**Product**
A small ready-to-fly toy quadcopter with a Wi-Fi camera in its nose and a guard round its rotors.

**Who needs it and why**
- We supply toy retail chains, which reopen our price every year.
- Their customers are beginners who fly indoors, hit furniture and watch the picture on a phone.
- Handset, phone holder and charging lead are separate goods that we already have.

**Volume and cost**
- 50,000 a year.
- Factory cost of the aircraft: at most 11 euros, tooling included.

**Size and mass**
- 110 mm class, measured as length and width over the guard.
- At most 35 mm high.
- At most 30 g ready to fly, guard included.

**Flight**
- Total lift at least 1.6 times the weight.
- About 4 minutes of hover with guard and video on.
- About 8 W in hover at 3.7 V, the battery voltage of our range.
- Holds its height without help from the pilot.
- Live picture of 640 x 480 to a phone.

**Knocks and handling**
- Flying into a wall at 1 m/s, taken as a steady 9 N inward on any corner of the guard, breaks nothing.
- The blades do not touch a flat wall.
- A hand pressing on top with 20 N while it stands on the floor does no harm.

**Must work with**
- Our 2.4 GHz handset.
- Our USB charging lead: 5 V, two-pin plug at 1.25 mm pitch.
- Printed decoration on top, which changes with the retailer.

**Safety**
- Electric toy standard EN 62115.
- The battery can be reached only with a tool.
- Nothing runs while the charging lead is plugged in.

**Design reasoning**

**What 30 g and 4 minutes allow**

I plan for 26 g with the guard, about 23 g without it. Each rotor then carries 6.5 g in hover. Lift of 1.6 times the weight means at least 10.4 g per rotor, and I aim for 12 g.

Three loads shape the structure: 9 N inward on a guard corner, 20 N on the dome shared by four feet, and the pull when someone takes a propeller off.

**Rotors as large as the square permits**

For a given lift, ideal hover power is inversely proportional to rotor diameter. I choose 40 mm rotors with their axes 33.5 mm from the centre. Neighbouring discs are 47.4 - 40 = 7.4 mm apart. Rotors of 30 mm would leave more room, but would take a third more power and miss the 4 minutes.

The discs reach to 13.5 mm from the centre, over the edge of the body. The top is therefore a dome of 23 mm radius, which falls away under the blades and leaves about 2 mm at their tips.

**Motors and what they must give**

Brushless motors would last longer, but each needs a three-phase driver. A brushed coreless motor needs one transistor, and the cost aim settles it. I use 6 x 16 mm motors, ordered with a long 0.8 mm shaft, and press the propeller straight on it.

A rotor needs about 0.5 mN m for 12 g of lift at 38,000 rpm. The motor gives that at 0.8 A, and 1 mN m at its peak. The four lift 48 g, which is 48 / 26 = 1.8 times the weight. In hover each needs about 0.44 A. The motor's own bushes carry the shaft. Brush wear is the price of this choice.

**The cell sets the flight time**

Hover takes 4 x 0.44 A for the motors, 0.33 A for video and 0.04 A for control, so about 2.15 A or 8 W. Four fifths of 180 mAh lasts 0.144 / 2.15 = 0.067 h, or 4 minutes.

A cell with 3.6 g more would fly longer, but would use up nearly all the slack in both mass and lift. The 180 mAh cell measures 5 x 20 x 27 mm with its protection board. All motors at their peak draw 4 x 1.6 + 0.37 = 6.8 A, below the protection's cut-out at 8 A.

The cell lies in a belly moulded into the lower shell, 3 mm above the floor. A hatch would allow spare cells, but adds a piece and a lock. Without one, the cell is charged in place and reached only by undoing the shell screws.

**Four equal arms, split on one plane**

Folding arms would need four pivots and four latches, for an aircraft that is already small. Pods moulded on the lower shell would save pieces, but a pod that closes over both ends of a 16 mm can leaves no way to put the motor in, and one broken foot would scrap the body.

So each arm is two pieces, split on the plane of the shells' seam. The upper one, the arm, has half a tube and the top of the pod. The lower one, the pod foot, has the other half, a keel for the leads and the landing foot. One pair of shapes serves all four corners. The foot reaches 5 mm below the can, so a landing never loads the brush cap. The arm's 0.8 mm cap stops the can from above and takes the pull on a propeller.

Both halves have a hub 1.2 mm thick on a 2.8 mm spigot of the lower shell. A 1.2 x 7 mm screw clamps the hubs between the shells. The shells' rims stay 0.1 mm apart, so that the clamping force goes into the arms. A closed round mouth of 6.6 mm stops the arm from swinging.

With 20 N on the dome, each foot pushes up with 5 N, 6.5 mm outside the mouth: 33 N mm. The arm's half tube alone, with a section modulus of about 2.9 mm³, would see 11 MPa.

**A guard that meets walls away from its soft middle**

A plain round ring that stays 4 mm clear of the discs would be 121 mm wide. I use corner arcs of 59.3 mm radius joined by inward bows, which bring length and width to 110 mm. A flat wall then meets the rail at the ends of the bows, not at mid-span where it is softest. The rail stays 4.3 mm outside the discs.

The rail is 2.9 mm thick and grooved from below, which removes about a third of its section. Four posts carry it. Each stands on a strut whose lower leaf belongs to the pod foot, held by a peg, a tenon and a screw.

A 9 N knock acts 16.8 mm above the middle of the section at the leaf's root: 151 N mm. A gusset that reaches 3.8 mm below the seam brings that section to about 5.6 mm³, so the stress is 27 MPa if the rail passes nothing on to the other posts. Moist PA6 yields at around 40 MPa; a gusset of 3.3 mm would come close, with 35 MPa.

Further out, the guard's screw pulls the leaf up with about 7 N. A gusset that ended 6.9 mm inboard of the screw would leave only the bare leaf of 4 x 1.23 mm there: 48 N mm on 1.0 mm³, or 48 MPa, and the leaf might stay bent. So the gusset runs on to 1.7 mm from the screw's axis. The highest stress is then 6.3 mm inboard of the screw: 44 N mm on 1.6 mm³, or 28 MPa. It still needs a test.

**Two boards, one above the other**

The flight board takes about 880 mm² and the video board 610 mm². The body is only about 1,100 mm² inside, so they are stacked, with a tray between them. Height hold comes from a barometer, with foam over it against light and rotor wash.

An uncompressed picture of 640 x 480 at two bytes a pixel is 614 kB, too much for a small Wi-Fi link at video rate. I buy a camera with its own JPEG encoder.

The slide switch only steers a transistor, which carries the main current. Voltage from the charging lead holds that transistor off.

**Eight moulds without slides**

At 50,000 a year all structural pieces and propellers are injection moulded. Every side opening of the shells runs out to the seam, and the vents are cut straight up, so no mould needs a slide.

- **Upper shell:** ABS, 0.9 mm, because it takes print without pretreatment.
- **Lower shell:** PP, 0.8 mm, light and tough.
- **Guard and propellers:** PP, which bends before it breaks. The propellers need two moulds, one for each direction.
- **Arms, feet and tray:** PA6, for stiffness in thin walls.
- **Foam pads:** die cut.

Motors, cell, camera, switch, plugs and screws are bought.

**Leads and assembly**

Each motor's two 0.5 mm leads leave the brush cap, rise beside the can and run along the keel's 1.4 mm channel. The channel is open at the top, so they are laid in with their plug already on.

The cell goes in first, then the flight board, the arms with their motors, the tray, and the video board with the camera. Two long screws hold the stack. The battery plug is reached from above. The upper shell is screwed on from below, then the guard, and the propellers go on last. The guard can still be lifted off with the propellers on, if their blades are turned across the struts.

**Check against the brief**

- **Length and width, 110 mm:** met, 110 mm at the ends of the bows, with nothing to spare.
- **Height, 35 mm:** met, 29.8 mm to the propeller hubs.
- **Mass, 30 g:** met, about 26 g with the guard.
- **Lift, 1.6 times:** 1.8 by calculation; to be tested.
- **Hover, 4 minutes at 8 W:** reached by calculation without margin at 26 g. One gram more in a stiffer rail would draw 0.8 / 12 = 0.07 A more and leave 0.144 / 2.22 = 0.065 h, or 3.9 minutes; to be tested with the rail stiffened.
- **Height hold and live picture:** provided for; to be tested.
- **9 N on a corner:** at most 28 MPa in the leaf by calculation, against a yield of around 40 MPa; to be tested.
- **Guard round the rotors:** missed along the bows, where a finger can press the rail to the blades.
- **Flat wall:** met with the rail at rest: it touches at 55 mm from the centre, and the blades reach 43.7 mm. How far it gives in a knock is to be tested.
- **20 N on top:** 11 MPa in the arm and about 0.1 mm of give in the dome (0.4 x 20 x 23 / (2,200 x 0.9²)); to be tested. A flat hand meets the propeller hubs first, 29.8 - 28.6 = 1.2 mm above the dome, so what the motor shafts and their bushes bear must be worked out too.
- **Handset:** a 2.4 GHz radio is on board; pairing to be tested.
- **Charging lead:** the charger takes 5 V and the two-pin socket has the 1.25 mm pitch; the plug's housing and polarity still have to be compared with your lead.
- **Decoration:** met by the ABS top.
- **Battery behind a tool:** met, since the shell screws must come out first.
- **Nothing runs on charge:** provided for in the circuit; to be tested, as is EN 62115 as a whole.
- **50,000 a year:** injection moulding suits it, but the output isn't shown. Arms and feet take 4 x 50,000 = 200,000 of each, so mould cavities, cycle times and assembly hours have to be worked out.
- **11 euros:** not costed. Brushed motors, stock parts, shared arms and moulds without slides serve it, but parts, assembly and a share of the eight moulds must be added up before release.

Two weak spots remain. I estimate that about 4 N from a finger at the middle of a bow bends the rail to the blade tips; a thicker rail would cost mass. But a child can push that hard while the rotors turn, so the rail must be made stiffer along the bows and tested before release, though the added mass shortens a hover that has no margin. First it has to be worked out what push the rail must bear, and how much of the give comes from the posts and struts. The model doesn't have the stiffer rail yet. And a worn-out cell means opening the body.

design.py (build123d, millimetres) builds the pieces and their assembly, and ends with product, the parts list, where each made piece names the folder of its shop programs. Part 1 of 2:

FILE: design.py
"""Toy quadcopter with a Wi-Fi camera and a one-piece guard. The nose points to -y, the aircraft's left is +x."""
import math

from build123d import *


# ---- General. Every height is measured from the seam that runs through shells, arms, pods and struts.
SEAM = 12.7  # above the feet
DRAFT = 1
LEAN = math.tan(math.radians(DRAFT))
LEAD_IN = 0.3
ROOT_R = 0.3  # at the roots of towers, tubes and leaves
PLAY = 0.2  # between pieces that must pass each other
CRUSH = 0.05  # across a seat that grips; ground core pins and inserts hold such seats to 0.02
RIB = 0.7
CORNERS = {"front left": -45, "rear left": 45, "rear right": 135, "front right": 225}
MOTOR_R = 33.5  # centre to a rotor's axis
BOSS_R = 22  # centre to a shell screw
ARM_L = MOTOR_R - BOSS_R

# ---- Shells
WALL, LOWER_WALL, BELLY_WALL = 0.9, 0.8, 0.7
SEAM_GAP = 0.1  # the rims stay apart, so that the screws clamp the arms and not the shells
BODY_R = 19.6
FLANK = 17.4  # centre to the flat sides
DOME_R, DOME_CENTRE, DOME_BLEND = 23, -7.1, 2
FLOOR, FLOOR_EDGE = -5.9, 1.2  # underside of the body, and the radius round it
FLOOR_TOP = FLOOR + LOWER_WALL
LOBE_R, LOBE_TOP_R, LOBE_SHOULDER, LOBE_TOP, LOBE_CROWN, LOBE_REACH = 5, 3.4, 4, 6.6, 14, 8
RING_D, RING_BORE, RING_H = 6.6, 5.2, 0.2
NOSE_STEPS = ((9.8, 20.3), (8, 21.5))  # lens surround: diameter, and reach from the centre
NOSE_BORE, NOSE_EDGE = 6.2, 0.25
FLANK_EDGE = 0.8
VENTS, VENT_PITCH, VENT_X, VENT_L, VENT_W, VENT_CORNER = 7, 2.45, 15.5, 1.7, 1.3, 0.2
LAMP_X, LAMP_W, LAMP_H, LAMP_CORNER = 7.55, 2.5, 1.5, 0.4  # lamp notches
PORT_W, PORT_TOP, PORT_BOTTOM = 5, 1.7, -4.3  # opening for the charging socket and the switch
POST_D, POST_RIBS = 3.4, 4.6  # post in the upper shell that takes the screw and bears on an arm's hub
TOWER_D, SPIGOT_D = 4.2, 2.8  # tower in the lower shell; its hollow spigot locates both halves of an arm
CHEEK_X, CHEEK_Y, CHEEK_DROP = 5.2, 16.8, 1.2  # ribs that locate the shells
CRADLE_IN, CRADLE_LEAD, PRESSER_X = 2.7, 0.5, 2.2  # the camera's cradle in the lower shell, and two ribs that press on it from above
MOUNT_X, MOUNT_Y = 13.2, 6.8  # the boards' four mounts
SCREW_MOUNTS = ((MOUNT_X, -MOUNT_Y), (-MOUNT_X, MOUNT_Y))  # a screw goes down through both boards and the tray
PEG_MOUNTS = ((MOUNT_X, MOUNT_Y), (-MOUNT_X, -MOUNT_Y))  # pegs locate them
MOUNT_D, MOUNT_PEG_D, MOUNT_PEG_H = 2.9, 1.3, 1.8
MOUNT_HOLE = MOUNT_PEG_D + PLAY

# ---- Belly: part of the lower shell. The cell is charged in place, and is reached only by undoing the shell screws.
BELLY_W, BELLY_L, BELLY_CORNER, BELLY_BOTTOM, BELLY_EDGE = 23.2, 33.6, 3.5, -9.7, 0.9
RECESS_W, RECESS_DEPTH = 11, 0.7  # under the lens
CELL_PLAY = 0.3  # between the cell and its stops
SIDE_STOP_PITCH, END_STOP_PITCH, STOP_RAMP = 14, 11, 1.5

# ---- Screws: thread-forming, 1.2 mm
SCREW_D, HEAD_D, HEAD_H = 1.2, 2.3, 1
SCREW_L, BOARD_SCREW_L, GUARD_SCREW_L = 7, 10, 3.5
PILOT_D, CLEAR_D, COUNTERBORE_D = 0.95, 1.4, 2.6

# ---- Arms and pod feet. They do not fold: each arm leaves its boss through a closed mouth.
ARM_WALL = 0.7
TUBE_D = 6.6
POD_D, POD_TOP, POD_EDGE, POD_CAP, POD_HOLE = 7.8, 9.2, 0.6, 0.8, 4
POD_BORE, POD_GRIP, POD_RIBS = 6.2, 5.9, 4  # crush ribs grip the 6 mm can
SEAT_D = 5  # shoulder under the can's rim, clear of its brush cap
WINDOW_W, WINDOW_BACK = 2.3, 2.7
UPPER_WINDOW_SILL, LOWER_WINDOW_TOP, LOWER_WINDOW_SILL = 5, -3.6, -11.1
FOOT_KNEE, FOOT_D, FOOT_EDGE = -8.5, 4.5, 0.9
HUB_D, HUB_H = 4.6, 1.2  # one on each half
SCREW_SEAT = -HUB_H - WALL
TUBE_END = 2.3  # from the screw's axis
HORN_T, HORN_H = 0.8, 1.3  # two horns of the foot stand in the arm: they clock it, and keep the foot's slit socket shut
KEEL_W, KEEL_PLAY, CHANNEL_W = 2.9, 0.05, 1.4
LEAD_SLOT_REACH, LEAD_SLOT_BOTTOM = 4.5, -9.6
LEAF_ROOT, LEAF_TIP, LEAF_EDGE = 1.4, 1.1, 0.7  # thickness of the strut's lower leaf, and the radius under its tip
GUSSET_W, GUSSET_BOTTOM, GUSSET_REACH = 2, -3.8, 21  # under the leaf, almost to the guard's screw: it takes a knock on the guard

# ---- Guard
RAIL_D, RAIL_Z = 2.9, 15.2
GROOVE_W, GROOVE_ROOF = 1.3, 0.9  # the rail is cored from below
RAIL_R = 59.3  # corner arcs, about the centre
KINK_ANGLE, KINK_R = 24.2, 3  # where a corner arc meets a bow, from the bow's middle
BOW = 44.7  # centre to the middle of a bow
GUARD_POST_IN, GUARD_POST_OUT, STRUT_W, STRUT_H, STRUT_WALL = 57, 60.2, 4, 3.5, 1
POST_DRAFT, POST_TAPER, POST_EDGE = 0.6, 0.7, 0.4  # the post's inner face runs up into the rail
PEG_R, PEG_H = 39.4, 2.3  # locates the strut's inner end
PEG_D, PEG_FLATS, PEG_HOLE = 1.7, 1.4, 1.6  # four flats leave four ribs on each peg, which bite into the guard
POST_CORE, POST_CORE_TOP, TENON_H = (1.6, 2.4), 10, 1.2  # the post is cored from below, and stands on a tenon of the leaf
POST_CORE_R = (GUARD_POST_IN + GUARD_POST_OUT) / 2
GUARD_SCREW_R, GUARD_SCREW_SEAT, GUARD_PILOT_H = 55.8, -1.1, 2.9  # a countersunk screw goes up through each leaf into the strut

# ---- Propellers
SPINNER_D, SPINNER_BOTTOM, SPINNER_H = 3.6, 11.1, 6
PROP_BORE, PROP_GRIP, PROP_RIBS = 0.9, 0.7, 3  # crush ribs grip the 0.8 mm shaft
PROP_VENT, PROP_VENT_MOUTH = 0.4, 0.8  # the bore ends in a shoulder, which seats on the shaft's tip; only a vent goes on
BLADE_Z, BLADE_LAND = 3.1, 0.45  # the blades' flat faces above the hub's bottom; thickness of their edges
BLADE = ((1.2, 2, 28, 0.9), (3, 2.7, 28, 0.9), (6, 4.4, 25, 0.9), (10, 5.8, 20, 0.9),
         (14, 5.8, 15, 0.85), (17, 4.9, 12, 0.85), (19, 3.3, 11, 0.8), (20, 1.2, 10, 0.6))  # radius, width, angle, thickness
BLADE_ANGLES = {"front left": 32, "rear left": 38, "rear right": 38, "front right": 135}

# ---- Motors: coreless 6 x 16, ordered with a long shaft
CAN_D, CAN_L, CAN_NOSE_D, CAN_NOSE_H, CAN_CAP_SUNK = 6, 16, 2.2, 0.5, 0.4
SHAFT_D, SHAFT_OUT, SHAFT_IN = 0.8, 6.5, 12
MOTOR_FACE = POD_TOP - POD_CAP
SEAT_Z = MOTOR_FACE - CAN_L - PLAY
PROP_SEAT = MOTOR_FACE + SHAFT_OUT - SPINNER_BOTTOM

# ---- Boards, tray and foam
FLIGHT_Z, FLIGHT_T = -2.7, 0.6
FLIGHT_TOP = FLIGHT_Z + FLIGHT_T
FLIGHT_OUTLINE = ((4.5, -14.7), (5.2, -15.6), (8, -15.6), (16.2, -7.4), (16.2, 7.4), (7, 16.6), (2.8, 16.6), (1.8, 15.6))  # the left half; bays for the camera and the cell's leads
VIDEO_Z, VIDEO_T = 3.9, 0.6
VIDEO_TOP = VIDEO_Z + VIDEO_T
VIDEO_OUTLINE = ((10, -10.6), (15, -8.2), (15, 8.2), (10, 10.6))
TRAY_Z, TRAY_T, LEG_D, TRAY_BAR, TRAY_RIM = 2.4, 0.7, 3, 3, 1.5
BARO_AT, FOAM_W, FOAM_T = (0, -5.4), 5, 4  # a baffle, squeezed to 3.5 over the barometer
PAD_W, PAD_L, PAD_T, PAD_CORNER = 16, 18, 2, 1  # squeezed to 1.3

# ---- Cell 502025: a pouch of 5 x 20 x 25, and 2 more for its protection board
CELL_T, CELL_W, CELL_L, CELL_HEAD, CELL_Y = 5, 20, 25, 2, -2.2
CELL_Z = BELLY_BOTTOM + BELLY_WALL
CELL_END = CELL_Y + CELL_L / 2 + CELL_HEAD

# ---- Camera
LENS_D, LENS_FRONT, PUPIL_D, PUPIL_DEPTH = 6, -21.2, 1.9, 0.6
HOLDER_W, HOLDER_FRONT, HOLDER_BACK = 7, -18.2, -15.7
FLEX_T, FLEX_NECK, FLEX_W, FLEX_BEND, FLEX_START, FLEX_RISE = 0.2, 5, 12.5, 2, -1.2, 0.8  # 24 ways at 0.5 mm
FLEX_TIP_T, FLEX_TIP_L = 0.3, 4.5  # a stiffener brings the tip to the thickness that an FH12 socket takes
FLEX_SOCKET_Y, FLEX_SOCKET_W, FLEX_SOCKET_BACK, FLEX_SOCKET_FRONT, FLEX_SOCKET_H, FLEX_IN = -5.9, 15.1, 1.2, 4.4, 2, 3.5  # FH12-24S

# ---- Sockets and plugs: 1.2 mm pitch, mated from above, wires out at their -y end
PIN_PITCH, SOCKET_SIDES, SOCKET_BACK, SOCKET_FRONT, SOCKET_H, SOCKET_WALL, SOCKET_FLOOR = 1.2, 3, 2, 2.5, 1.5, 0.55, 0.3
PLUG_H, PLUG_KEY, PLUG_GRIP, WIRE_RISE = 1.35, 0.5, 0.03, 1.05
MOTOR_SOCKET_R = 13.4
FLIGHT_LINK_AT, VIDEO_LINK_AT = (2.2, 10.85), (7.2, 7.2)
# Battery socket and plug, BT2.0: two round pins at 2 mm, upright behind the video board, where two fingers reach the plug
BATTERY_SOCKET_AT, BATTERY_PITCH, BATTERY_PIN, BATTERY_HOLE = (-4.2, 12.9), 2, 1, 1.1
BATTERY_W, BATTERY_T, BATTERY_H, BATTERY_WALL, BATTERY_FLOOR, BATTERY_MATED = 6.2, 3.8, 3.8, 0.5, 0.8, 6.5
# Charging socket: two pins at 1.25 mm
CHARGE_X, CHARGE_W, CHARGE_H, CHARGE_BACK, CHARGE_FRONT, CHARGE_PITCH = 13.7, 4.3, 3.4, 1.6, 3.4, 1.25
CHARGE_WALL, CHARGE_PIN = 0.45, 0.35
# Slide switch
SWITCH_X, SWITCH_L, SWITCH_BACK, SWITCH_FRONT, SWITCH_H = 13.9, 6.7, 1, 1.6, 1.5
KNOB_W, KNOB_H, KNOB_REACH, KNOB_TRAVEL = 1.6, 1.2, 4.1, 1.5
# Quarter-wave wire antennas
ANTENNA_D, ANTENNA_HOLE, ANTENNA_BEND, ANTENNA_TAIL = 0.6, 0.7, 2, 0.3
FLIGHT_ANTENNA_AT, VIDEO_ANTENNA_AT = (-15.1, 3), (-8.4, 7.6)
FLIGHT_ANTENNA, VIDEO_ANTENNA = (3.9, 7, 10.5, 80), (4, 3, 8, -160)  # rise, straight, radius and angle of the curve
SIGNAL_WIRE, MOTOR_WIRE, CELL_WIRE = 0.5, 0.5, 1  # AWG 32, 30 and 24

UP = (Align.CENTER, Align.CENTER, Align.MIN)
DOWN = (Align.CENTER, Align.CENTER, Align.MAX)


def corners(radius):
    """Four places on the diagonals, their x pointing outward."""
    return PolarLocations(radius, len(CORNERS), CORNERS["rear left"])


def pin(d, z0, z1, draft=DRAFT):
    """A drafted round pin, d across at z0, that narrows toward z1."""
    with BuildPart() as solid:
        with BuildSketch(Plane.XY.offset(z0)):
            Circle(d / 2)
        extrude(amount=z1 - z0, taper=draft)
    return solid.part


def tower(d, z0, z1, draft=DRAFT):
    """A drafted pin that rises from a floor at z0, with a fillet at its root."""
    with BuildPart() as solid:
        add(pin(d, z0, z1, draft))
        with Locations((0, 0, z0)):
            Cylinder(d / 2 + 2 * ROOT_R, ROOT_R, align=DOWN)
        fillet(solid.edges().filter_by(GeomType.CIRCLE).group_by(Axis.Z)[1].sort_by(SortBy.RADIUS)[0], ROOT_R)
    return solid.part


def block(length, width, z0, z1, draft=DRAFT):
    """A drafted block, length x width at z0, that narrows toward z1."""
    with BuildPart() as solid:
        with BuildSketch(Plane.XY.offset(z0)):
            Rectangle(length, width)
        extrude(amount=z1 - z0, taper=draft)
    return solid.part


def peg(d, z0, z1):
    """A straight peg that stands on z0, with a lead-in at its tip."""
    with BuildPart() as solid:
        with Locations((0, 0, (z0 + z1) / 2)):
            Cylinder(d / 2, abs(z1 - z0))
        chamfer(solid.edges().group_by(Axis.Z)[-1 if z1 > z0 else 0], LEAD_IN)
    return solid.part


def socket_hole(d, z0, z1, lead=LEAD_IN):
    """The room of a straight hole from z0 to z1, with a lead-in at z0."""
    with BuildPart() as solid:
        with BuildSketch(Plane.XZ):
            Polygon((0, z0), (d / 2 + lead / 2, z0), (d / 2, z0 + math.copysign(lead, z1 - z0)), (d / 2, z1), (0, z1), align=None)
        revolve(axis=Axis.Z)
    return solid.part


def ribbed_hole(d, grip_d, ribs, z0, z1, draft=DRAFT / 2):
    """The room of a bore whose flat crush ribs stand in to grip_d, with a lead-in at z0. The ribs yield; the wall round them is hardly strained."""
    with BuildPart() as solid:
        add(pin(d, z0, z1, draft))
        with BuildSketch(Plane.XY.offset(z0)):
            RegularPolygon(grip_d / 2, ribs, major_radius=False, rotation=180 / ribs)
        extrude(amount=z1 - z0, mode=Mode.INTERSECT)
        with BuildSketch(Plane.XZ):
            inside = z0 + math.copysign(2 * LEAD_IN, z1 - z0)
            Polygon((0, z0), (d / 2 + LEAD_IN / 6, z0), ((grip_d - LEAD_IN) / 2, inside), (0, inside), align=None)
        revolve(axis=Axis.Z)
    return solid.part


def rod(d, x0, x1):
    """A round bar along x, on the seam."""
    with BuildPart() as solid:
        with BuildSketch(Plane.YZ.offset(x0)):
            Circle(d / 2)
        extrude(amount=x1 - x0)
    return solid.part


def tub_section(half_width, inset):
    """Half the section of the lower shell, from its axis out."""
    r, z = half_width - inset, FLOOR + inset
    with BuildSketch() as section:
        Polygon((0, 0), (0, z), (r + z * LEAN, z), (r, 0), align=None)
        fillet(section.vertices().group_by(Axis.Y)[0].sort_by(Axis.X)[-1], FLOOR_EDGE - inset)
    return section.sketch


def crown_section(inset):
    """Half the section of a boss of the upper shell."""
    r, shoulder, top = LOBE_R - inset, LOBE_SHOULDER - inset / 4, LOBE_TOP - inset
    with BuildSketch() as section:
        with BuildLine():
            Polyline((LOBE_TOP_R - inset / 2, top), (0, top), (0, 0), (r, 0), (r - shoulder * LEAN, shoulder))
            RadiusArc((LOBE_TOP_R - inset / 2, top), (r - shoulder * LEAN, shoulder), LOBE_CROWN)
        make_face()
    return section.sketch


def lobe(section):
    """A corner boss: round at its outer end, with straight sides that run into the body."""
    with BuildPart() as solid:
        with BuildSketch(Plane.YZ) as half:
            add(section)
        revolve(axis=Axis.Z, revolution_arc=-180)
        extrude(half.sketch, amount=LOBE_REACH, dir=(-1, 0, 0))
        extrude(mirror(half.sketch, Plane.XZ, mode=Mode.PRIVATE), amount=LOBE_REACH, dir=(-1, 0, 0))
    return solid.part


def lens_surround(keep):
    with BuildPart() as solid:
        for d, reach in NOSE_STEPS:
            with BuildSketch(Plane.XZ.offset(FLANK)):
                Circle(d / 2)
            extrude(amount=reach - FLANK)
            fillet(solid.faces().sort_by(Axis.Y)[0].outer_wire().edges(), NOSE_EDGE)
        split(bisect_by=Plane.XY, keep=keep)
    return solid.part


def lens_bore():
    with BuildPart() as solid:
        with BuildSketch(Plane.XZ.offset(FLANK)):
            Circle(NOSE_BORE / 2)
        extrude(amount=NOSE_BORE)
    return solid.part


def upper_body(inset=0):
    """Dome, flanks and bosses; with an inset, the room inside them."""
    r, ball, flank = BODY_R - inset, DOME_R - inset, FLANK - inset
    with BuildPart() as body:
        with BuildSketch(Plane.XZ) as section:
            with Locations((0, DOME_CENTRE)):
                Circle(ball)
            Polygon((0, 0), (r, 0), (r - DOME_R * LEAN, DOME_R), (0, DOME_R), align=None, mode=Mode.INTERSECT)
            fillet(section.sketch_local.vertices().sort_by(Axis.Y)[2], DOME_BLEND - inset)
        revolve(axis=Axis.Z)
        with BuildSketch(Plane.XZ):
            Trapezoid(2 * flank, DOME_R, 90 - DRAFT, align=(Align.CENTER, Align.MIN))
        extrude(amount=DOME_R, both=True, mode=Mode.INTERSECT)
        if not inset:
            flanks = body.faces().filter_by(GeomType.PLANE).filter_by(Axis.Z, reverse=True)
            fillet([edge for edge in flanks.edges() if edge.center().Z > SEAM_GAP], FLANK_EDGE)
        with corners(BOSS_R):
            add(lobe(crown_section(inset)))
    return body.part


def upper_skin():
    with BuildPart() as skin:
        add(upper_body())
        add(lens_surround(Keep.TOP))
        with BuildSketch(Plane.XY.offset(LOBE_TOP)):
            with corners(BOSS_R):
                Circle(RING_D / 2)
                Circle(RING_BORE / 2, mode=Mode.SUBTRACT)
        extrude(amount=RING_H)
        split(bisect_by=Plane.XY.offset(SEAM_GAP))
    return skin.part


def dome_ribs():
    """Four cheeks that reach into the lower shell, and two ribs that press on the camera."""
    with BuildPart() as ribs:
        with GridLocations(2 * CHEEK_X, 2 * (CHEEK_Y + 2 * WALL), 2, 2):
            add(block(WALL, 4 * WALL, -CHEEK_DROP, LOBE_TOP + WALL, -DRAFT / 2))
        with Locations((0, HOLDER_BACK - RIB - 2 * WALL)):
            with GridLocations(2 * PRESSER_X, 0, 2, 1):
                add(block(WALL, 4 * WALL, (HOLDER_W - CRUSH) / 2, LOBE_TOP + 2 * WALL, -DRAFT / 2))
        with BuildPart(mode=Mode.INTERSECT):
            add(upper_body(WALL / 2))
            split(bisect_by=Plane.XY.offset(SEAM_GAP))
            add(pin(2 * (BODY_R - LOWER_WALL), SEAM_GAP, -CHEEK_DROP, 10))
    return ribs.part


def make_upper_shell():
    with BuildPart() as shell:
        add(upper_skin())
        add(upper_body(WALL), mode=Mode.SUBTRACT)
        add(lens_bore(), mode=Mode.SUBTRACT)
        with corners(BOSS_R):
            add(rod(TUBE_D, 1, 2 * LOBE_R), mode=Mode.SUBTRACT)
        with BuildSketch(Plane.XY.offset(LOBE_SHOULDER)):  # vents
            with GridLocations(2 * VENT_X, VENT_PITCH, 2, VENTS):
                RectangleRounded(VENT_L, VENT_W, VENT_CORNER)
        extrude(amount=DOME_R / 2, mode=Mode.SUBTRACT)
        with Locations((FLANK, 0)):
            add(block(3 * WALL, PORT_W, 0, PORT_TOP), mode=Mode.SUBTRACT)
        add(dome_ribs())
        with corners(BOSS_R):
            add(pin(POST_D, HUB_H, LOBE_TOP - WALL / 2, -DRAFT / 2))
            with PolarLocations(0, 2, angular_range=180):
                add(block(RIB, POST_RIBS, HUB_H, LOBE_TOP - WALL / 2, -DRAFT / 2))
            add(socket_hole(PILOT_D, HUB_H, LOBE_TOP - WALL), mode=Mode.SUBTRACT)
    return shell.part


def belly(inset):
    """The cell's pocket, with a recess in its front; with an inset, the room inside it."""
    with BuildPart() as body:
        with BuildSketch(Plane.XY.offset(FLOOR_TOP)):
            RectangleRounded(BELLY_W - 2 * inset, BELLY_L - 2 * inset, BELLY_CORNER - inset)
        extrude(amount=BELLY_BOTTOM + inset - FLOOR_TOP, taper=DRAFT)
        fillet(body.edges().group_by(Axis.Z)[0], BELLY_EDGE - inset)
        with Locations((0, -BELLY_L / 2)):
            add(block(RECESS_W + 2 * inset, 2 * (RECESS_DEPTH + inset), FLOOR_TOP, BELLY_BOTTOM, -DRAFT), mode=Mode.SUBTRACT)
    return body.part


def lower_body(inset=0):
    """The tub with its flanks, bosses and belly; with an inset, the room inside it."""
    with BuildPart() as body:
        with BuildSketch(Plane.XZ):
            add(tub_section(BODY_R, inset))
        revolve(axis=Axis.Z)
        with BuildSketch(Plane.XZ):
            add(tub_section(FLANK, inset))
            mirror(about=Plane.YZ)
        extrude(amount=DOME_R, both=True, mode=Mode.INTERSECT)
        with corners(BOSS_R):
            add(lobe(tub_section(LOBE_R, inset)))
        add(belly(inset * BELLY_WALL / LOWER_WALL))
    return body.part


def counterbores():
    """The room for the heads of the four shell screws."""
    with BuildPart() as room:
        with corners(BOSS_R):
            add(pin(COUNTERBORE_D, SCREW_SEAT, FLOOR, -DRAFT / 2))
    return room.part


def lamp_notches():
    with BuildPart() as notches:
        with GridLocations(2 * LAMP_X, 2 * FLANK, 2, 2):
            add(block(LAMP_W, LOBE_R, 0, -LAMP_H))
        fillet(notches.edges().filter_by(Axis.Y).group_by(Axis.Z)[0], LAMP_CORNER)
    return notches.part


def lower_skin():
    with BuildPart() as skin:
        add(lower_body())
        add(lens_surround(Keep.BOTTOM))
        add(counterbores(), mode=Mode.SUBTRACT)
    return skin.part


def cradle():
    """Two ribs that grip the camera's holder at its corners and stop it from behind. Lower down they stop the cell."""
    width, length, depth = HOLDER_W / 2 + RIB - CRADLE_IN, BODY_R + HOLDER_BACK + RIB, HOLDER_BACK - HOLDER_FRONT
    with BuildPart() as ribs:
        with Locations((0, length / 2 - BODY_R)):
            with GridLocations(2 * CRADLE_IN + width, 0, 2, 1):
                add(block(width, length, 0, BELLY_BOTTOM, -DRAFT / 2))
        add(lower_body(LOWER_WALL / 2), mode=Mode.INTERSECT)
        with Locations((0, HOLDER_BACK - depth / 2)):
            Box(HOLDER_W - CRUSH, depth - CRUSH, HOLDER_W / 2, align=DOWN, mode=Mode.SUBTRACT)
            add(block(HOLDER_W - CRUSH, depth - CRUSH, -CRADLE_LEAD, 0, -20), mode=Mode.SUBTRACT)
    return ribs.part


def cell_stop(face, wall):
    """A rib from x = face out to the belly's wall, with a ramp that leads the cell in."""
    length = wall - BELLY_WALL / 2 - face
    with BuildPart() as rib:
        with Locations((face + length / 2, 0)):
            add(block(length, WALL, CELL_Z, FLOOR_TOP, DRAFT / 2))
        with BuildSketch(Plane.XZ):
            Polygon((face, FLOOR_TOP - STOP_RAMP), (face + min(length - BELLY_WALL / 2, STOP_RAMP), FLOOR_TOP), (face, FLOOR_TOP), align=None)
        extrude(amount=WALL, both=True, mode=Mode.SUBTRACT)
    return rib.part


def make_lower_shell():
    with BuildPart() as shell:
        add(lower_body())
        add(lens_surround(Keep.BOTTOM))
        add(lower_body(LOWER_WALL), mode=Mode.SUBTRACT)
        add(cradle())
        add(lens_bore(), mode=Mode.SUBTRACT)
        with corners(BOSS_R):
            add(rod(TUBE_D, 1, 2 * LOBE_R), mode=Mode.SUBTRACT)
        with corners(BOSS_R + LOBE_R):  # ways for the motor leads
            add(block(4 * WALL, CHANNEL_W, FLOOR_TOP, 0, -DRAFT), mode=Mode.SUBTRACT)
        add(lamp_notches(), mode=Mode.SUBTRACT)
        with Locations((FLANK, 0)):
            add(block(3 * WALL, PORT_W, 0, PORT_BOTTOM), mode=Mode.SUBTRACT)
        with corners(BOSS_R):
            add(tower(TOWER_D, FLOOR_TOP, -HUB_H, DRAFT / 2))
            add(peg(SPIGOT_D, -HUB_H, HUB_H - PLAY))
            Cylinder(CLEAR_D / 2, -2 * FLOOR, mode=Mode.SUBTRACT)
        with Locations(*SCREW_MOUNTS):
            add(tower(MOUNT_D, FLOOR_TOP, FLIGHT_Z))
            add(socket_hole(PILOT_D, FLIGHT_Z, FLOOR), mode=Mode.SUBTRACT)
        with Locations(*PEG_MOUNTS):
            add(tower(MOUNT_PEG_D + RIB, FLOOR_TOP, FLIGHT_Z))
            add(peg(MOUNT_PEG_D, FLIGHT_Z, FLIGHT_Z + MOUNT_PEG_H))
        with GridLocations(0, SIDE_STOP_PITCH, 1, 2):
            with PolarLocations(0, 2):
                add(cell_stop(CELL_W / 2 + CELL_PLAY, BELLY_W / 2))
        with GridLocations(END_STOP_PITCH, 0, 2, 1):
            add(cell_stop(CELL_END + CELL_PLAY, BELLY_L / 2), rotation=(0, 0, 90))
        add(counterbores(), mode=Mode.SUBTRACT)
    return shell.part


def windows(z0, z1):
    """Four straight slots round a pod, from z0 to z1, that run out through its end."""
    with BuildPart() as slots:
        with PolarLocations(WINDOW_BACK + WINDOW_W / 2, 4, 45):
            add(block(WINDOW_W, WINDOW_W, z0, z1, 0))
    return slots.part


def arm_root():
    """The round tube of both halves, with their hubs on its inner end. About the motor's axis, with the body toward -x."""
    with BuildPart() as root:
        add(rod(TUBE_D, TUBE_END - ARM_L, 0))
        chamfer(root.edges().group_by(Axis.X)[0], ARM_WALL)
        with BuildSketch():
            with Locations((-ARM_L, 0)):
                Circle(HUB_D / 2)
                Rectangle(TUBE_END + ARM_WALL, HUB_D, align=(Align.MIN, Align.CENTER))
        extrude(amount=HUB_H, both=True)
    return root.part


def tube_hollow(end):
    return rod(TUBE_D - 2 * ARM_WALL, TUBE_END + 1.5 * ARM_WALL - ARM_L, end)


def arm_skin():
    with BuildPart() as skin:
        add(arm_root())
        split(bisect_by=Plane.XY)
        add(pin(POD_D, 0, POD_TOP, POST_DRAFT))
        fillet(skin.edges(Select.NEW).filter_by(GeomType.BSPLINE), ROOT_R)
        fillet(skin.edges().group_by(Axis.Z)[-1], POD_EDGE)
        add(windows(UPPER_WINDOW_SILL, POD_TOP), mode=Mode.SUBTRACT)
    return skin.part


def make_arm():
    with BuildPart() as arm:
        add(arm_skin())
        add(tube_hollow(-POD_D / 2), mode=Mode.SUBTRACT)
        add(ribbed_hole(POD_BORE, POD_GRIP, POD_RIBS, 0, MOTOR_FACE), mode=Mode.SUBTRACT)
        Cylinder(POD_HOLE / 2, POD_TOP, align=UP, mode=Mode.SUBTRACT)
        with Locations((-ARM_L, 0)):
            add(socket_hole(SPIGOT_D - CRUSH, 0, HUB_H), mode=Mode.SUBTRACT)
    return arm.part


def post_plan(inside, outside, width):
    """The section of a guard post, with its outer edges rounded."""
    with BuildSketch() as plan:
        with Locations((inside, 0)):
            Rectangle(outside - inside, width, align=(Align.MIN, Align.CENTER))
        fillet(plan.vertices().group_by(Axis.X)[-1], POST_EDGE)
    return plan.sketch


def leaf():
    """The lower leaf of the guard's strut."""
    end = GUARD_POST_OUT - MOTOR_R
    with BuildPart() as solid:
        with BuildSketch(Plane.XZ) as side:
            Polygon((0, 0), (0, -LEAF_ROOT), (end, -LEAF_TIP), (end, 0), align=None)
            fillet(side.sketch_local.vertices().group_by(Axis.X)[-1].sort_by(Axis.Y)[0], LEAF_EDGE)
        extrude(amount=STRUT_W / 2, both=True)
        with BuildSketch():
            add(post_plan(0, end, STRUT_W))
        extrude(amount=-LEAF_ROOT, mode=Mode.INTERSECT)
    return solid.part


def foot_skin():
    knee_r = POD_D / 2 + FOOT_KNEE * math.tan(math.radians(POST_DRAFT))
    with BuildPart() as skin:
        with BuildSketch(Plane.YZ):  # keel, which carries the motor's leads to the body
            Polygon((-KEEL_W / 2, FLOOR), (KEEL_W / 2, FLOOR), (KEEL_W / 2 - FLOOR * LEAN, 0), (-KEEL_W / 2 + FLOOR * LEAN, 0), align=None)
        extrude(amount=LOBE_R / 2 - ARM_L)
        with Locations((-ARM_L, 0)):
            Cylinder(LOBE_R + KEEL_PLAY, -FLOOR, align=DOWN, mode=Mode.SUBTRACT)
        add(arm_root())
        split(bisect_by=Plane.XY, keep=Keep.BOTTOM)
        with BuildSketch(Plane.XZ) as pod:
            Polygon((0, 0), (0, -SEAM), (FOOT_D / 2, -SEAM), (knee_r, FOOT_KNEE), (POD_D / 2, 0), align=None)
            fillet(pod.sketch_local.vertices().group_by(Axis.Y)[0].sort_by(Axis.X)[-1], FOOT_EDGE)
        revolve(axis=Axis.Z)
        add(leaf())
        fillet(skin.edges(Select.NEW).filter_by(GeomType.ELLIPSE), 2 * ROOT_R)
        with BuildSketch(Plane.XZ):
            Polygon((0, 0), (0, GUSSET_BOTTOM), (POD_D / 2 + PEG_D, GUSSET_BOTTOM), (GUSSET_REACH, -LEAF_TIP), (GUSSET_REACH, 0), align=None)
        extrude(amount=GUSSET_W / 2, both=True)
        add(windows(LOWER_WINDOW_TOP, -SEAM), mode=Mode.SUBTRACT)
        with Locations(Pos(GUARD_SCREW_R - MOTOR_R, 0, GUARD_SCREW_SEAT) * Rot(180, 0, 0)):
            Cone(CLEAR_D / 2, HEAD_D / 2, (HEAD_D - CLEAR_D) / 2, align=DOWN, mode=Mode.SUBTRACT)
            Cylinder(HEAD_D / 2, LEAF_ROOT, align=UP, mode=Mode.SUBTRACT)
    return skin.part


def ribbed_peg():
    with BuildPart() as solid:
        add(peg(PEG_D, 0, PEG_H))
        Box(PEG_FLATS, PEG_FLATS, PEG_H, rotation=(0, 0, 45), align=UP, mode=Mode.INTERSECT)
    return solid.part


def horns():
    """They follow the inside of the arm's tube; the leads' channel parts them."""
    with BuildPart() as solid:
        add(rod(TUBE_D - 2 * ARM_WALL + CRUSH, -POD_D / 2 - HORN_T, -POD_D / 2 - PLAY / 2))
        Box(2 * ARM_L, TUBE_D, HORN_H, align=UP, mode=Mode.INTERSECT)
    return solid.part


def tenon():
    with BuildPart() as solid:
        add(block(POST_CORE[0] - PLAY, POST_CORE[1] - PLAY / 2, 0, TENON_H))
        chamfer(solid.edges().group_by(Axis.Z)[-1], LEAD_IN)
    return solid.part


def make_pod_foot():
    with BuildPart() as foot:
        add(foot_skin())
        add(ribbed_hole(POD_BORE, POD_GRIP, POD_RIBS, 0, SEAT_Z), rotation=(0, 0, 45), mode=Mode.SUBTRACT)  # the channel runs between two ribs
        with Locations((0, 0, SEAT_Z)):
            Cone(FOOT_D / 2 - ARM_WALL * 0.7, SEAT_D / 2, SEAM + SEAT_Z - ARM_WALL, align=DOWN, mode=Mode.SUBTRACT)
        for angle in (-45, 45):  # round sills of the lower windows
            with BuildSketch(Plane.YZ.rotated((0, 0, angle))):
                with Locations((0, SEAT_Z)):
                    add(arch(WINDOW_W, SEAT_Z - LOWER_WINDOW_SILL), rotation=180)
            extrude(amount=WINDOW_BACK, both=True, mode=Mode.SUBTRACT)
        add(tube_hollow(-POD_D / 2 - HORN_T), mode=Mode.SUBTRACT)
        add(horns())
        with Locations((-ARM_L, 0)):
            add(socket_hole(SPIGOT_D + CRUSH, -HUB_H, 0), mode=Mode.SUBTRACT)
            # Channel for the leads. It runs on through the hub, so that they are laid in from above with their plug on
            add(block(2 * ARM_L, CHANNEL_W, FLOOR + ARM_WALL, HORN_H, -DRAFT / 2), mode=Mode.SUBTRACT)
        with Locations((-LEAD_SLOT_REACH / 2, 0)):
            add(block(LEAD_SLOT_REACH, CHANNEL_W - LEAD_IN / 2, LEAD_SLOT_BOTTOM, FLOOR + ARM_WALL, -DRAFT), mode=Mode.SUBTRACT)
        with Locations((PEG_R - MOTOR_R, 0)):
            add(ribbed_peg())
        with Locations((POST_CORE_R - MOTOR_R, 0)):
            add(tenon())
        with Locations((GUARD_SCREW_R - MOTOR_R, 0)):
            Cylinder(CLEAR_D / 2, LEAF_ROOT, align=DOWN, mode=Mode.SUBTRACT)
    return foot.part


def rail_line():
    """Four corner arcs and four inward bows, rounded where they meet."""
    def at(radius, angle):
        return Vector(radius, 0).rotate(Axis.Z, angle)

    with BuildSketch() as plan:
        with BuildLine():
            for side in range(0, 360, 90):
                ThreePointArc(at(RAIL_R, side - KINK_ANGLE), at(BOW, side), at(RAIL_R, side + KINK_ANGLE))
                ThreePointArc(at(RAIL_R, side + KINK_ANGLE), at(RAIL_R, side + 45), at(RAIL_R, side + 90 - KINK_ANGLE))
        make_face()
        fillet(plan.vertices(), KINK_R)
    return plan.face().outer_wire().moved(Pos(0, 0, RAIL_Z))


def arch(width, height):
    """A round-topped section that stands on the seam."""
    top = width / 2 - (height - width / 2) * LEAN
    with BuildSketch() as section:
        with BuildLine():
            Polyline((-top, height - top), (-width / 2, 0), (width / 2, 0), (top, height - top))
            ThreePointArc((top, height - top), (0, height), (-top, height - top))
        make_face()
    return section.sketch


POST_LEAN = RAIL_Z * math.tan(math.radians(POST_DRAFT))


def strut_hollows():
    """In a strut's underside: the peg's hole, a groove, the screw's pilot and the post's core."""
    depth, width = POST_CORE
    with BuildPart() as hollows:
        with Locations((PEG_R, 0)):
            add(socket_hole(PEG_HOLE, 0, PEG_H + LEAD_IN))
        with BuildSketch(Plane.YZ.offset(PEG_R + PEG_HOLE)):
            add(arch(STRUT_W - 2 * STRUT_WALL, STRUT_H - STRUT_WALL))
        extrude(amount=GUARD_SCREW_R - PEG_R - PEG_HOLE - CLEAR_D)
        with Locations((GUARD_SCREW_R, 0)):
            add(socket_hole(PILOT_D, 0, GUARD_PILOT_H))
        for z in (0, POST_CORE_TOP):
            taper = POST_TAPER * z / RAIL_Z
            with BuildSketch(Plane.XY.offset(z)):
                with Locations((POST_CORE_R + taper / 2 - z * LEAN / 4, 0)):
                    RectangleRounded(depth - taper - z * LEAN / 2, width - z * LEAN, PLAY)
        loft(ruled=True)
    return hollows.part


def guard_leg():
    """A post with the upper half of its strut, along +x from the aircraft's centre."""
    with BuildPart() as leg:
        for z, taper, lean in ((0, 0, 0), (RAIL_Z, POST_TAPER, POST_LEAN)):
            with BuildSketch(Plane.XY.offset(z)):
                add(post_plan(GUARD_POST_IN + taper, GUARD_POST_OUT + lean, STRUT_W + 2 * lean))
        loft(ruled=True)
        with BuildSketch(Plane.YZ.offset(MOTOR_R)):
            add(arch(STRUT_W, STRUT_H))
        extrude(amount=GUARD_POST_IN + STRUT_WALL - MOTOR_R)
        with Locations((MOTOR_R, 0)):
            add(pin(POD_D + 2 * PLAY, 0, STRUT_H + 1, -POST_DRAFT), mode=Mode.SUBTRACT)
        add(strut_hollows(), mode=Mode.SUBTRACT)
    return leg.part


def rail_groove():
    """The groove in the rail's underside. It stops beside each post."""
    line = rail_line()
    with BuildPart() as groove:
        with BuildSketch(Plane(line @ 0, x_dir=(line % 0).cross(Vector(0, 0, -1)), z_dir=line % 0)):
            with Locations((0, -RAIL_D / 2 - GROOVE_ROOF)):
                add(arch(GROOVE_W, RAIL_D))
        sweep(path=line)
        with corners(RAIL_R):
            add(block(2 * RAIL_D, STRUT_W + 2 * STRUT_WALL, RAIL_Z + RAIL_D, RAIL_Z - RAIL_D), mode=Mode.SUBTRACT)
    return groove.part


def make_guard():
    line = rail_line()
    with BuildPart() as guard:
        with BuildSketch(Plane(line @ 0, x_dir=(0, 0, 1), z_dir=line % 0)):
            Circle(RAIL_D / 2)
        sweep(path=line)
        add(rail_groove(), mode=Mode.SUBTRACT)
        with corners(0):
            add(guard_leg())
    return guard.part


def blade_station(radius):
    return Plane.YZ.offset(radius).shift_origin((radius, 0, BLADE_Z))


def propeller_bore():
    return ribbed_hole(PROP_BORE, PROP_GRIP, PROP_RIBS, 0, PROP_SEAT, 0)


def make_propeller_ccw():
    """Turns anticlockwise, seen from above: the higher edge of each blade leads."""
    with BuildPart() as blade:
        for radius, width, angle, thickness in BLADE:
            rise = width / 2 * math.tan(math.radians(angle))
            with BuildSketch(blade_station(radius)):
                with BuildLine():
                    Polyline((-width / 2, BLADE_LAND - rise), (-width / 2, -rise), (width / 2, rise), (width / 2, BLADE_LAND + rise))
                    ThreePointArc((width / 2, BLADE_LAND + rise), (0, thickness), (-width / 2, BLADE_LAND - rise))
                make_face()
        loft()
    with BuildPart() as propeller:
        with BuildSketch(Plane.XZ) as hub:
            Rectangle(SPINNER_D / 2, SPINNER_H, align=(Align.MIN, Align.MIN))
            fillet(hub.sketch_local.vertices().group_by(Axis.Y)[-1].sort_by(Axis.X)[-1], SPINNER_D / 2 - PROP_BORE / 2 - 0.02)
        revolve(axis=Axis.Z)
        with PolarLocations(0, 2):
            add(blade.part)
        add(propeller_bore(), mode=Mode.SUBTRACT)
        with Locations((0, 0, PROP_SEAT)):
            Cone(PROP_VENT / 2, PROP_VENT_MOUTH / 2, SPINNER_H - PROP_SEAT, align=UP, mode=Mode.SUBTRACT)
    return propeller.part


def make_propeller_cw():
    with BuildPart() as propeller:
        add(mirror(make_propeller_ccw(), Plane.XZ, mode=Mode.PRIVATE))
    return propeller.part


def make_motor_can():
    with BuildPart() as can:
        Cylinder(CAN_D / 2, CAN_L, align=DOWN)
        fillet(can.edges().group_by(Axis.Z)[-1], 0.4)
        Cylinder(CAN_NOSE_D / 2, CAN_NOSE_H, align=UP)
        with Locations((0, 0, -CAN_L)):  # the brush cap lies inside the rim
            Cylinder(CAN_D / 2 - 0.5, CAN_CAP_SUNK, align=UP, mode=Mode.SUBTRACT)
        with Locations((0, 0, CAN_NOSE_H)):
            Cylinder(SHAFT_D / 2 + 0.03, CAN_NOSE_H + SHAFT_IN + 0.05, align=DOWN, mode=Mode.SUBTRACT)
    return can.part


def make_motor_shaft():
    with BuildPart() as shaft:
        with Locations((0, 0, -SHAFT_IN)):
            Cylinder(SHAFT_D / 2, SHAFT_IN + SHAFT_OUT, align=UP)
        chamfer(shaft.edges().group_by(Axis.Z)[-1], 0.1)
    return shaft.part


BATTERY_PINS = [(BATTERY_SOCKET_AT[0] + side * BATTERY_PITCH / 2, BATTERY_SOCKET_AT[1]) for side in (-1, 1)]  # minus, plus


def bare_board(half_outline, thickness, antenna, pins=()):
    with BuildPart() as board:
        with BuildSketch():
            Polygon(*half_outline, *[(-x, y) for x, y in reversed(half_outline)], align=None)
            with Locations(*SCREW_MOUNTS, *PEG_MOUNTS):
                Circle(MOUNT_HOLE / 2, mode=Mode.SUBTRACT)
            with Locations(antenna):
                Circle(ANTENNA_HOLE / 2, mode=Mode.SUBTRACT)
            for at in pins:
                with Locations(at):
                    Circle(BATTERY_HOLE / 2, mode=Mode.SUBTRACT)
        extrude(amount=thickness)
    return board.part


def make_flight_board():
    return bare_board(FLIGHT_OUTLINE, FLIGHT_T, FLIGHT_ANTENNA_AT, BATTERY_PINS)


def make_video_board():
    return bare_board(VIDEO_OUTLINE, VIDEO_T, VIDEO_ANTENNA_AT)


def tray_skin():
    with BuildPart() as skin:
        with BuildSketch(Plane.XY.offset(TRAY_Z)):
            RectangleRounded(2 * MOUNT_X + LEG_D, 2 * MOUNT_Y + LEG_D, LEG_D / 2)
            window = MOUNT_X + LEG_D / 2 - TRAY_RIM - TRAY_BAR / 2
            with GridLocations(TRAY_BAR + window, 0, 2, 1):
                RectangleRounded(window, 2 * MOUNT_Y + LEG_D - 2 * TRAY_RIM, LEG_D / 2, mode=Mode.SUBTRACT)
        extrude(amount=TRAY_T)
        with Locations(*SCREW_MOUNTS, *PEG_MOUNTS):
            add(pin(LEG_D - PLAY / 2, TRAY_Z, FLIGHT_TOP, POST_DRAFT))
            add(pin(LEG_D - PLAY / 2, TRAY_Z, VIDEO_Z))
        with Locations(*PEG_MOUNTS):
            add(peg(MOUNT_PEG_D, VIDEO_Z, VIDEO_TOP + 2 * LEAD_IN))
    return skin.part


def make_tray():
    """Holds the flight board down and carries the video board."""
    with BuildPart() as tray:
        add(tray_skin())
        with Locations(*SCREW_MOUNTS):
            add(socket_hole(CLEAR_D, VIDEO_Z, FLIGHT_TOP), mode=Mode.SUBTRACT)
        with Locations(*PEG_MOUNTS):
            add(socket_hole(MOUNT_HOLE, FLIGHT_TOP, TRAY_Z), mode=Mode.SUBTRACT)
    return tray.part


def foam_pad(width, length, thickness):
    with BuildPart() as pad:
        with BuildSketch():
            RectangleRounded(width, length, PAD_CORNER)
        extrude(amount=thickness)
    return pad.part


def make_barometer_foam():
    """Open cells: it keeps light and rotor wash off the barometer."""
    return foam_pad(FOAM_W, FOAM_W, FOAM_T)


def make_cell_pad():
    """Insulates the cell from the flight board and gives as the cell swells."""
    return foam_pad(PAD_W, PAD_L, PAD_T)


def make_cell():
    with BuildPart() as cell:
        Box(CELL_W, CELL_L, CELL_T, align=UP)
        fillet(cell.edges().filter_by(Axis.Y), 0.3 * CELL_T)
        fillet(cell.faces().sort_by(Axis.Y)[0].edges(), 0.12 * CELL_T)
    return cell.part


def make_cell_protection():
    with BuildPart() as head:
        with Locations((0, (CELL_L + CELL_HEAD) / 2, CELL_T / 2)):
            Box(CELL_W - 1.5, CELL_HEAD, CELL_T - 1)
        fillet(head.faces().sort_by(Axis.Y)[-1].edges(), 0.5)
    return head.part


def make_camera():
    """Sensor, holder and lens barrel, looking along -y."""
    with BuildPart() as camera:
        with BuildSketch(Plane.XZ.offset(-HOLDER_BACK)):
            RectangleRounded(HOLDER_W, HOLDER_W, 0.4)
        extrude(amount=HOLDER_BACK - HOLDER_FRONT)
        with BuildSketch(Plane.XZ.offset(-HOLDER_FRONT)):
            Circle(LENS_D / 2)
        extrude(amount=HOLDER_FRONT - LENS_FRONT)
        chamfer(camera.faces().sort_by(Axis.Y)[0].edges(), NOSE_EDGE)
        with BuildSketch(Plane.XZ.offset(-LENS_FRONT)):
            Circle(PUPIL_D / 2)
        extrude(amount=-PUPIL_DEPTH, mode=Mode.SUBTRACT)
    return camera.part


def make_camera_lens():
    with BuildPart() as lens:
        with BuildSketch():
            with BuildLine():
                rim = (PUPIL_D / 2, LENS_FRONT + PUPIL_DEPTH / 2)
                Polyline((0, LENS_FRONT), (0, LENS_FRONT + PUPIL_DEPTH), (PUPIL_D / 2, LENS_FRONT + PUPIL_DEPTH), rim)
                TangentArc((0, LENS_FRONT), rim, tangent=(1, 0))
            make_face()
        revolve(axis=Axis.Y)
    return lens.part


FLEX_END = FLEX_SOCKET_Y - FLEX_SOCKET_FRONT + FLEX_IN


def make_camera_cable():
    """The flat cable: up the holder's back, then level into the video board's socket."""
    top = VIDEO_TOP + FLEX_RISE + FLEX_T
    with BuildPart() as cable:
        for inset, mode in ((0, Mode.ADD), (FLEX_T, Mode.SUBTRACT)):
            with BuildSketch(Plane.YZ) as side:
                Polygon((HOLDER_BACK + inset, FLEX_START), (FLEX_END, FLEX_START), (FLEX_END, top - inset), (HOLDER_BACK + inset, top - inset), align=None)
                fillet(side.sketch_local.vertices().group_by(Axis.X)[0].sort_by(Axis.Y)[-1], FLEX_BEND - inset)
            extrude(amount=FLEX_W / 2, both=True, mode=mode)
        with BuildSketch(Plane.XY.offset(FLEX_START)):
            neck, shoulder = HOLDER_BACK + FLEX_BEND, FLEX_END - FLEX_TIP_L
            Polygon((0, HOLDER_BACK), (FLEX_NECK / 2, HOLDER_BACK), (FLEX_NECK / 2, neck), (FLEX_W / 2, shoulder), (FLEX_W / 2, FLEX_END), (0, FLEX_END), align=None)
            mirror(about=Plane.YZ)
        extrude(amount=top - FLEX_START, mode=Mode.INTERSECT)
        with Locations((0, FLEX_END - FLEX_TIP_L / 2, top - FLEX_T)):
            Box(FLEX_W, FLEX_TIP_L, FLEX_TIP_T, align=UP)
    return cable.part


def make_camera_socket():
    with BuildPart() as socket:
        with Locations((0, (FLEX_SOCKET_BACK - FLEX_SOCKET_FRONT) / 2)):
            Box(FLEX_SOCKET_W, FLEX_SOCKET_BACK + FLEX_SOCKET_FRONT, FLEX_SOCKET_H, align=UP)
        chamfer(socket.edges().group_by(Axis.Z)[-1].filter_by(Axis.X), LEAD_IN)
        with Locations((0, FLEX_IN / 2 - FLEX_SOCKET_FRONT, FLEX_RISE)):
            Box(FLEX_W, FLEX_IN, FLEX_TIP_T, align=UP, mode=Mode.SUBTRACT)
    return socket.part


PLUG_FACE = SOCKET_FRONT - SOCKET_WALL


def plug_plan(pins, grip=0):
    """A plug from above; one cut corner keys it."""
    with BuildSketch() as plan:
        with Locations((0, (SOCKET_BACK - SOCKET_FRONT) / 2)):
            Rectangle((pins - 1) * PIN_PITCH + SOCKET_SIDES - 2 * SOCKET_WALL + grip, SOCKET_BACK + SOCKET_FRONT - 2 * SOCKET_WALL)
        chamfer(plan.vertices().group_by(Axis.Y)[-1].sort_by(Axis.X)[0], PLUG_KEY)
    return plan.sketch


def wire_socket(pins):
    with BuildPart() as socket:
        with Locations((0, (SOCKET_BACK - SOCKET_FRONT) / 2)):
            Box((pins - 1) * PIN_PITCH + SOCKET_SIDES, SOCKET_BACK + SOCKET_FRONT, SOCKET_H, align=UP)
        with BuildSketch(Plane.XY.offset(SOCKET_FLOOR)):
            add(plug_plan(pins))
        extrude(amount=SOCKET_H, mode=Mode.SUBTRACT)
        with Locations((0, -SOCKET_FRONT, 2 * SOCKET_FLOOR)):
            Box(pins * PIN_PITCH, 2 * SOCKET_WALL, SOCKET_H, align=UP, mode=Mode.SUBTRACT)
    return socket.part


def wire_plug(pins):
    with BuildPart() as plug:
        with BuildSketch(Plane.XY.offset(SOCKET_FLOOR)):
            add(plug_plan(pins, PLUG_GRIP))
        extrude(amount=PLUG_H)
        chamfer(plug.edges().group_by(Axis.Z)[0], 0.1)
    return plug.part


def make_motor_socket():
    return wire_socket(2)


def make_motor_plug():
    return wire_plug(2)


def battery_plan(inset):
    """The battery socket from above; two cut corners key it."""
    with BuildSketch() as plan:
        Rectangle(BATTERY_W - 2 * inset, BATTERY_T - 2 * inset)
        chamfer(plan.vertices().group_by(Axis.Y)[-1], BATTERY_PIN - inset / 2)
    return plan.sketch

def make_battery_socket():
    with BuildPart() as socket:
        with BuildSketch():
            add(battery_plan(0))
        extrude(amount=BATTERY_H)
        with BuildSketch(Plane.XY.offset(BATTERY_FLOOR)):
            add(battery_plan(BATTERY_WALL))
        extrude(amount=BATTERY_H, mode=Mode.SUBTRACT)
        with GridLocations(BATTERY_PITCH, 0, 2, 1):
            add(peg(BATTERY_PIN, -2 * FLIGHT_T, BATTERY_H - LEAD_IN))
    return socket.part


def make_battery_plug():
    with BuildPart() as plug:
        with BuildSketch(Plane.XY.offset(BATTERY_FLOOR)):
            add(battery_plan(BATTERY_WALL - PLUG_GRIP / 2))
        extrude(amount=BATTERY_MATED - BATTERY_FLOOR)
        chamfer(plug.edges().group_by(Axis.Z)[0], LEAD_IN)
        with GridLocations(BATTERY_PITCH, 0, 2, 1):
            add(socket_hole(BATTERY_PIN, BATTERY_FLOOR, BATTERY_H), mode=Mode.SUBTRACT)
    return plug.part


def make_link_socket():
    return wire_socket(3)


def make_link_plug():
    return wire_plug(3)


def make_charging_socket():
    """For the USB charging lead's 1.25 mm plug; its mouth faces -y."""
    with BuildPart() as socket:
        with Locations((0, (CHARGE_BACK - CHARGE_FRONT) / 2)):
            Box(CHARGE_W, CHARGE_BACK + CHARGE_FRONT, CHARGE_H, align=UP)
        mouth = Plane.XZ.offset(CHARGE_FRONT).shift_origin((0, -CHARGE_FRONT, CHARGE_H / 2))
        with BuildSketch(mouth):
            Rectangle(CHARGE_W - 2 * CHARGE_WALL, CHARGE_H - 2 * CHARGE_WALL)
            with GridLocations(CHARGE_PITCH, 0, 2, 1):
                Rectangle(CHARGE_PIN, CHARGE_PIN, mode=Mode.SUBTRACT)
        extrude(amount=-CHARGE_FRONT, mode=Mode.SUBTRACT)
    return socket.part


def slider_plan(length):
    """The switch's slider with its stem, drawn out by length."""
    with BuildSketch() as plan:
        Rectangle(2 * KNOB_W + length, SWITCH_BACK)
        Rectangle(KNOB_W + length, KNOB_REACH, align=(Align.CENTER, Align.MAX))
    return plan.sketch


def make_switch_body():
    with BuildPart() as body:
        with Locations((0, (SWITCH_BACK - SWITCH_FRONT) / 2)):
            Box(SWITCH_L, SWITCH_BACK + SWITCH_FRONT, SWITCH_H, align=UP)
        with BuildSketch(Plane.XY.offset(SWITCH_H / 2)):
            add(slider_plan(KNOB_TRAVEL))
        extrude(amount=KNOB_H / 2, both=True, mode=Mode.SUBTRACT)
    return body.part


def make_switch_knob():
    with BuildPart() as knob:
        with BuildSketch(Plane.XY.offset(SWITCH_H / 2)):
            add(slider_plan(0))
        extrude(amount=KNOB_H / 2, both=True)
        chamfer(knob.faces().sort_by(Axis.Y)[0].edges(), 0.2)
    return knob.part


def antenna(rise, straight, radius, angle):
    """Up through its board, then level along +x and round to the left (to the right if the angle is negative)."""
    with BuildPart() as wire:
        with BuildLine():
            Line((0, 0, -ANTENNA_TAIL), (0, 0, rise - ANTENNA_BEND))
            TangentArc((0, 0, rise - ANTENNA_BEND), (ANTENNA_BEND, 0, rise), tangent=(0, 0, 1))
            start = Vector(ANTENNA_BEND + straight, 0, rise)
            Line((ANTENNA_BEND, 0, rise), start)
            turn = math.radians(angle)
            TangentArc(start, start + (radius * math.sin(abs(turn)), math.copysign(radius * (1 - math.cos(turn)), turn)), tangent=(1, 0, 0))
        with BuildSketch(Plane.XY.offset(-ANTENNA_TAIL)):
            Circle(ANTENNA_D / 2)
        sweep()
    return wire.part


def make_flight_antenna():
    return antenna(*FLIGHT_ANTENNA)


def make_video_antenna():
    return antenna(*VIDEO_ANTENNA)


def tapping_screw(outline, top):
    """A screw from half its section, with a cross recess in its top."""
    with BuildPart() as screw:
        with BuildSketch(Plane.XZ):
            Polygon(*outline, (0, top), align=None)
        revolve(axis=Axis.Z)
        with BuildSketch(Plane.XY.offset(top)):
            Rectangle(SCREW_D, SCREW_D / 4)
            Rectangle(SCREW_D / 4, SCREW_D)
        extrude(amount=-HEAD_H / 2, mode=Mode.SUBTRACT)
    return screw.part


def pan_screw(length):
    return tapping_screw(((0, -length), (0.1, -length), (SCREW_D / 2, 0.8 * SCREW_D - length), (SCREW_D / 2, 0), (HEAD_D / 2, 0),
                          (HEAD_D / 2, 0.6 * HEAD_H), (HEAD_D / 3, HEAD_H)), HEAD_H)


def make_screw():
    return pan_screw(SCREW_L)


def make_board_screw():
    return pan_screw(BOARD_SCREW_L)


SUNK_HEAD_H = (HEAD_D - SCREW_D) / 2


def make_guard_screw():
    """Countersunk, with a blunt end; its origin is the middle of its top."""
    return tapping_screw(((0, -GUARD_SCREW_L), (PILOT_D / 2 - 0.1, -GUARD_SCREW_L), (SCREW_D / 2, LEAD_IN - GUARD_SCREW_L),
                          (SCREW_D / 2, -SUNK_HEAD_H), (HEAD_D / 2, 0)), 0)


# ---- Places
ON_SEAM = Pos(0, 0, SEAM)
FLIPPED = Rot(0, 180, 0)
DIAGONALS = {name: ON_SEAM * Rot(0, 0, angle) for name, angle in CORNERS.items()}
PODS = {name: diagonal * Pos(MOTOR_R, 0, 0) for name, diagonal in DIAGONALS.items()}
ROTORS = {name: Pos(pod.position) * Pos(0, 0, SPINNER_BOTTOM) * Rot(0, 0, BLADE_ANGLES[name]) for name, pod in PODS.items()}
MOTOR_SOCKETS = {name: diagonal * Pos(MOTOR_SOCKET_R, 0, FLIGHT_TOP) * Rot(0, 0, 90) for name, diagonal in DIAGONALS.items()}
BATTERY_SOCKET = ON_SEAM * Pos(*BATTERY_SOCKET_AT, FLIGHT_TOP)
LINK_SOCKETS = [ON_SEAM * Pos(*at, z) * Rot(0, 0, 180) for at, z in ((FLIGHT_LINK_AT, FLIGHT_TOP), (VIDEO_LINK_AT, VIDEO_TOP))]
SWITCH = ON_SEAM * Pos(SWITCH_X, 0, FLIGHT_Z) * Rot(0, 0, 90) * FLIPPED
CELL = ON_SEAM * Pos(0, CELL_Y, CELL_Z)
PROPELLERS = {"front left": "Front propeller CW-1", "rear left": "Rear propeller CCW-1", "rear right": "Rear propeller CW-1", "front right": "Front propeller CCW-1"}
CLOCKWISE = ("front left", "rear right")


def wire(d, colour, place, points):
    """A lead through points (x, y, z, direction) that are given in a place's coordinates."""
    turn = Location((0, 0, 0), place.orientation)
    return {"d": d, "finish": f"{colour} plastic",
            "through": [["airframe", [round(v, 2) for v in (place * Pos(x, y, z)).position], [round(v, 3) for v in (turn * Pos(Vector(way).normalized())).position]] for x, y, z, way in points]}


def motor_lead(name, side, colour):
    """Out of the brush cap, up beside the can and along the keel; the pair passes the screw tower on one side and rises to its plug."""
    y, bend, cap = side * 0.6 * MOTOR_WIRE, 3.4 * MOTOR_WIRE, MOTOR_FACE - CAN_L + CAN_CAP_SUNK
    beside, floor, plug = -CAN_D / 2 - MOTOR_WIRE, FLOOR_TOP + MOTOR_WIRE, MOTOR_SOCKET_R + PLUG_FACE - MOTOR_R
    low, high = cap - MOTOR_WIRE / 2, FLIGHT_TOP + WIRE_RISE

    def round_tower(angle, risen, slope):
        at = Vector(TOWER_D / 2 + 1.5 * MOTOR_WIRE + y, 0).rotate(Axis.Z, angle)
        way = Vector(0, 1).rotate(Axis.Z, angle)
        return at.X - ARM_L, at.Y, floor + risen * (high - floor), (way.X, way.Y, slope)

    return wire(MOTOR_WIRE, colour, PODS[name], [
        (beside + 2 * bend, y, cap, (0, 0, -1)),
        (beside + bend, y, low - bend, (-1, 0, 0)),
        (beside, y, low, (0, 0, 1)),
        (beside, y, floor - bend, (0, 0, 1)),
        (beside - bend, y, floor, (-1, 0, 0)),
        (LOBE_R - LOWER_WALL - ARM_L + PLAY / 2, y, floor, (-1, 0, 0)),
        round_tower(24, 0, 0), round_tower(80, 0.15, 0.4), round_tower(130, 0.55, 0.5),
        (plug + SOCKET_WALL, side * PIN_PITCH / 2, high, (-1, 0, 0)),
        (plug, side * PIN_PITCH / 2, high, (-1, 0, 0))])


def cell_lead(side, colour):
    """From the cell's head up through the bay in the flight board's tail, and over into the plug."""
    start, rise = Vector(side * 0.8 * CELL_WIRE, CELL_END, CELL_Z + 0.6 * CELL_T), 4.5 * CELL_WIRE
    up, plug = Vector(start.X + PLAY, CELL_END + rise, FLIGHT_TOP + BATTERY_MATED), Vector(*BATTERY_PINS[side > 0], FLIGHT_TOP + BATTERY_MATED)
    return wire(CELL_WIRE, colour, ON_SEAM, [
        (*start, (0, 1, 0)),
        (up.X, up.Y, start.Z + rise, (0, 0, 1)),
        (*up, (0, 0, 1)),
        (*((up + plug) / 2 + (0, 0, (up - plug).length / 2)), tuple(plug - up)),
        (*plug, (0, 0, -1))])


def link_lead(k, colour):
    """A loop behind the boards, from the flight board's plug up to the video board's."""
    (x0, y0), (x1, y1) = FLIGHT_LINK_AT, VIDEO_LINK_AT
    z0, z1, shift = FLIGHT_TOP + WIRE_RISE, VIDEO_TOP + WIRE_RISE, k * PIN_PITCH
    return wire(SIGNAL_WIRE, colour, ON_SEAM, [
        (x0 + shift, y0 + PLUG_FACE, z0, (0, 1, 0)),
        (x0 + shift, y0 + SOCKET_FRONT, z0, (0, 1, 0)),
        ((2 * x0 + x1) / 3 + shift, y0 + 2 * SOCKET_FRONT, (z0 + z1) / 2 - SIGNAL_WIRE, ((x1 - x0) / 10, 0, 1)),
        (x1 + shift, y1 + SOCKET_FRONT, z1, (0, -1, 0)),
        (x1 + shift, y1 + PLUG_FACE, z1, (0, -1, 0))])


if __name__ == "__main__":
    arm, foot, can, shaft, screw = make_arm(), make_pod_foot(), make_motor_can(), make_motor_shaft(), make_screw()
    board_screw, guard_screw = make_board_screw(), make_guard_screw()
    clockwise, anticlockwise = make_propeller_cw(), make_propeller_ccw()
    motor_socket, motor_plug, link_socket, link_plug = make_motor_socket(), make_motor_plug(), make_link_socket(), make_link_plug()
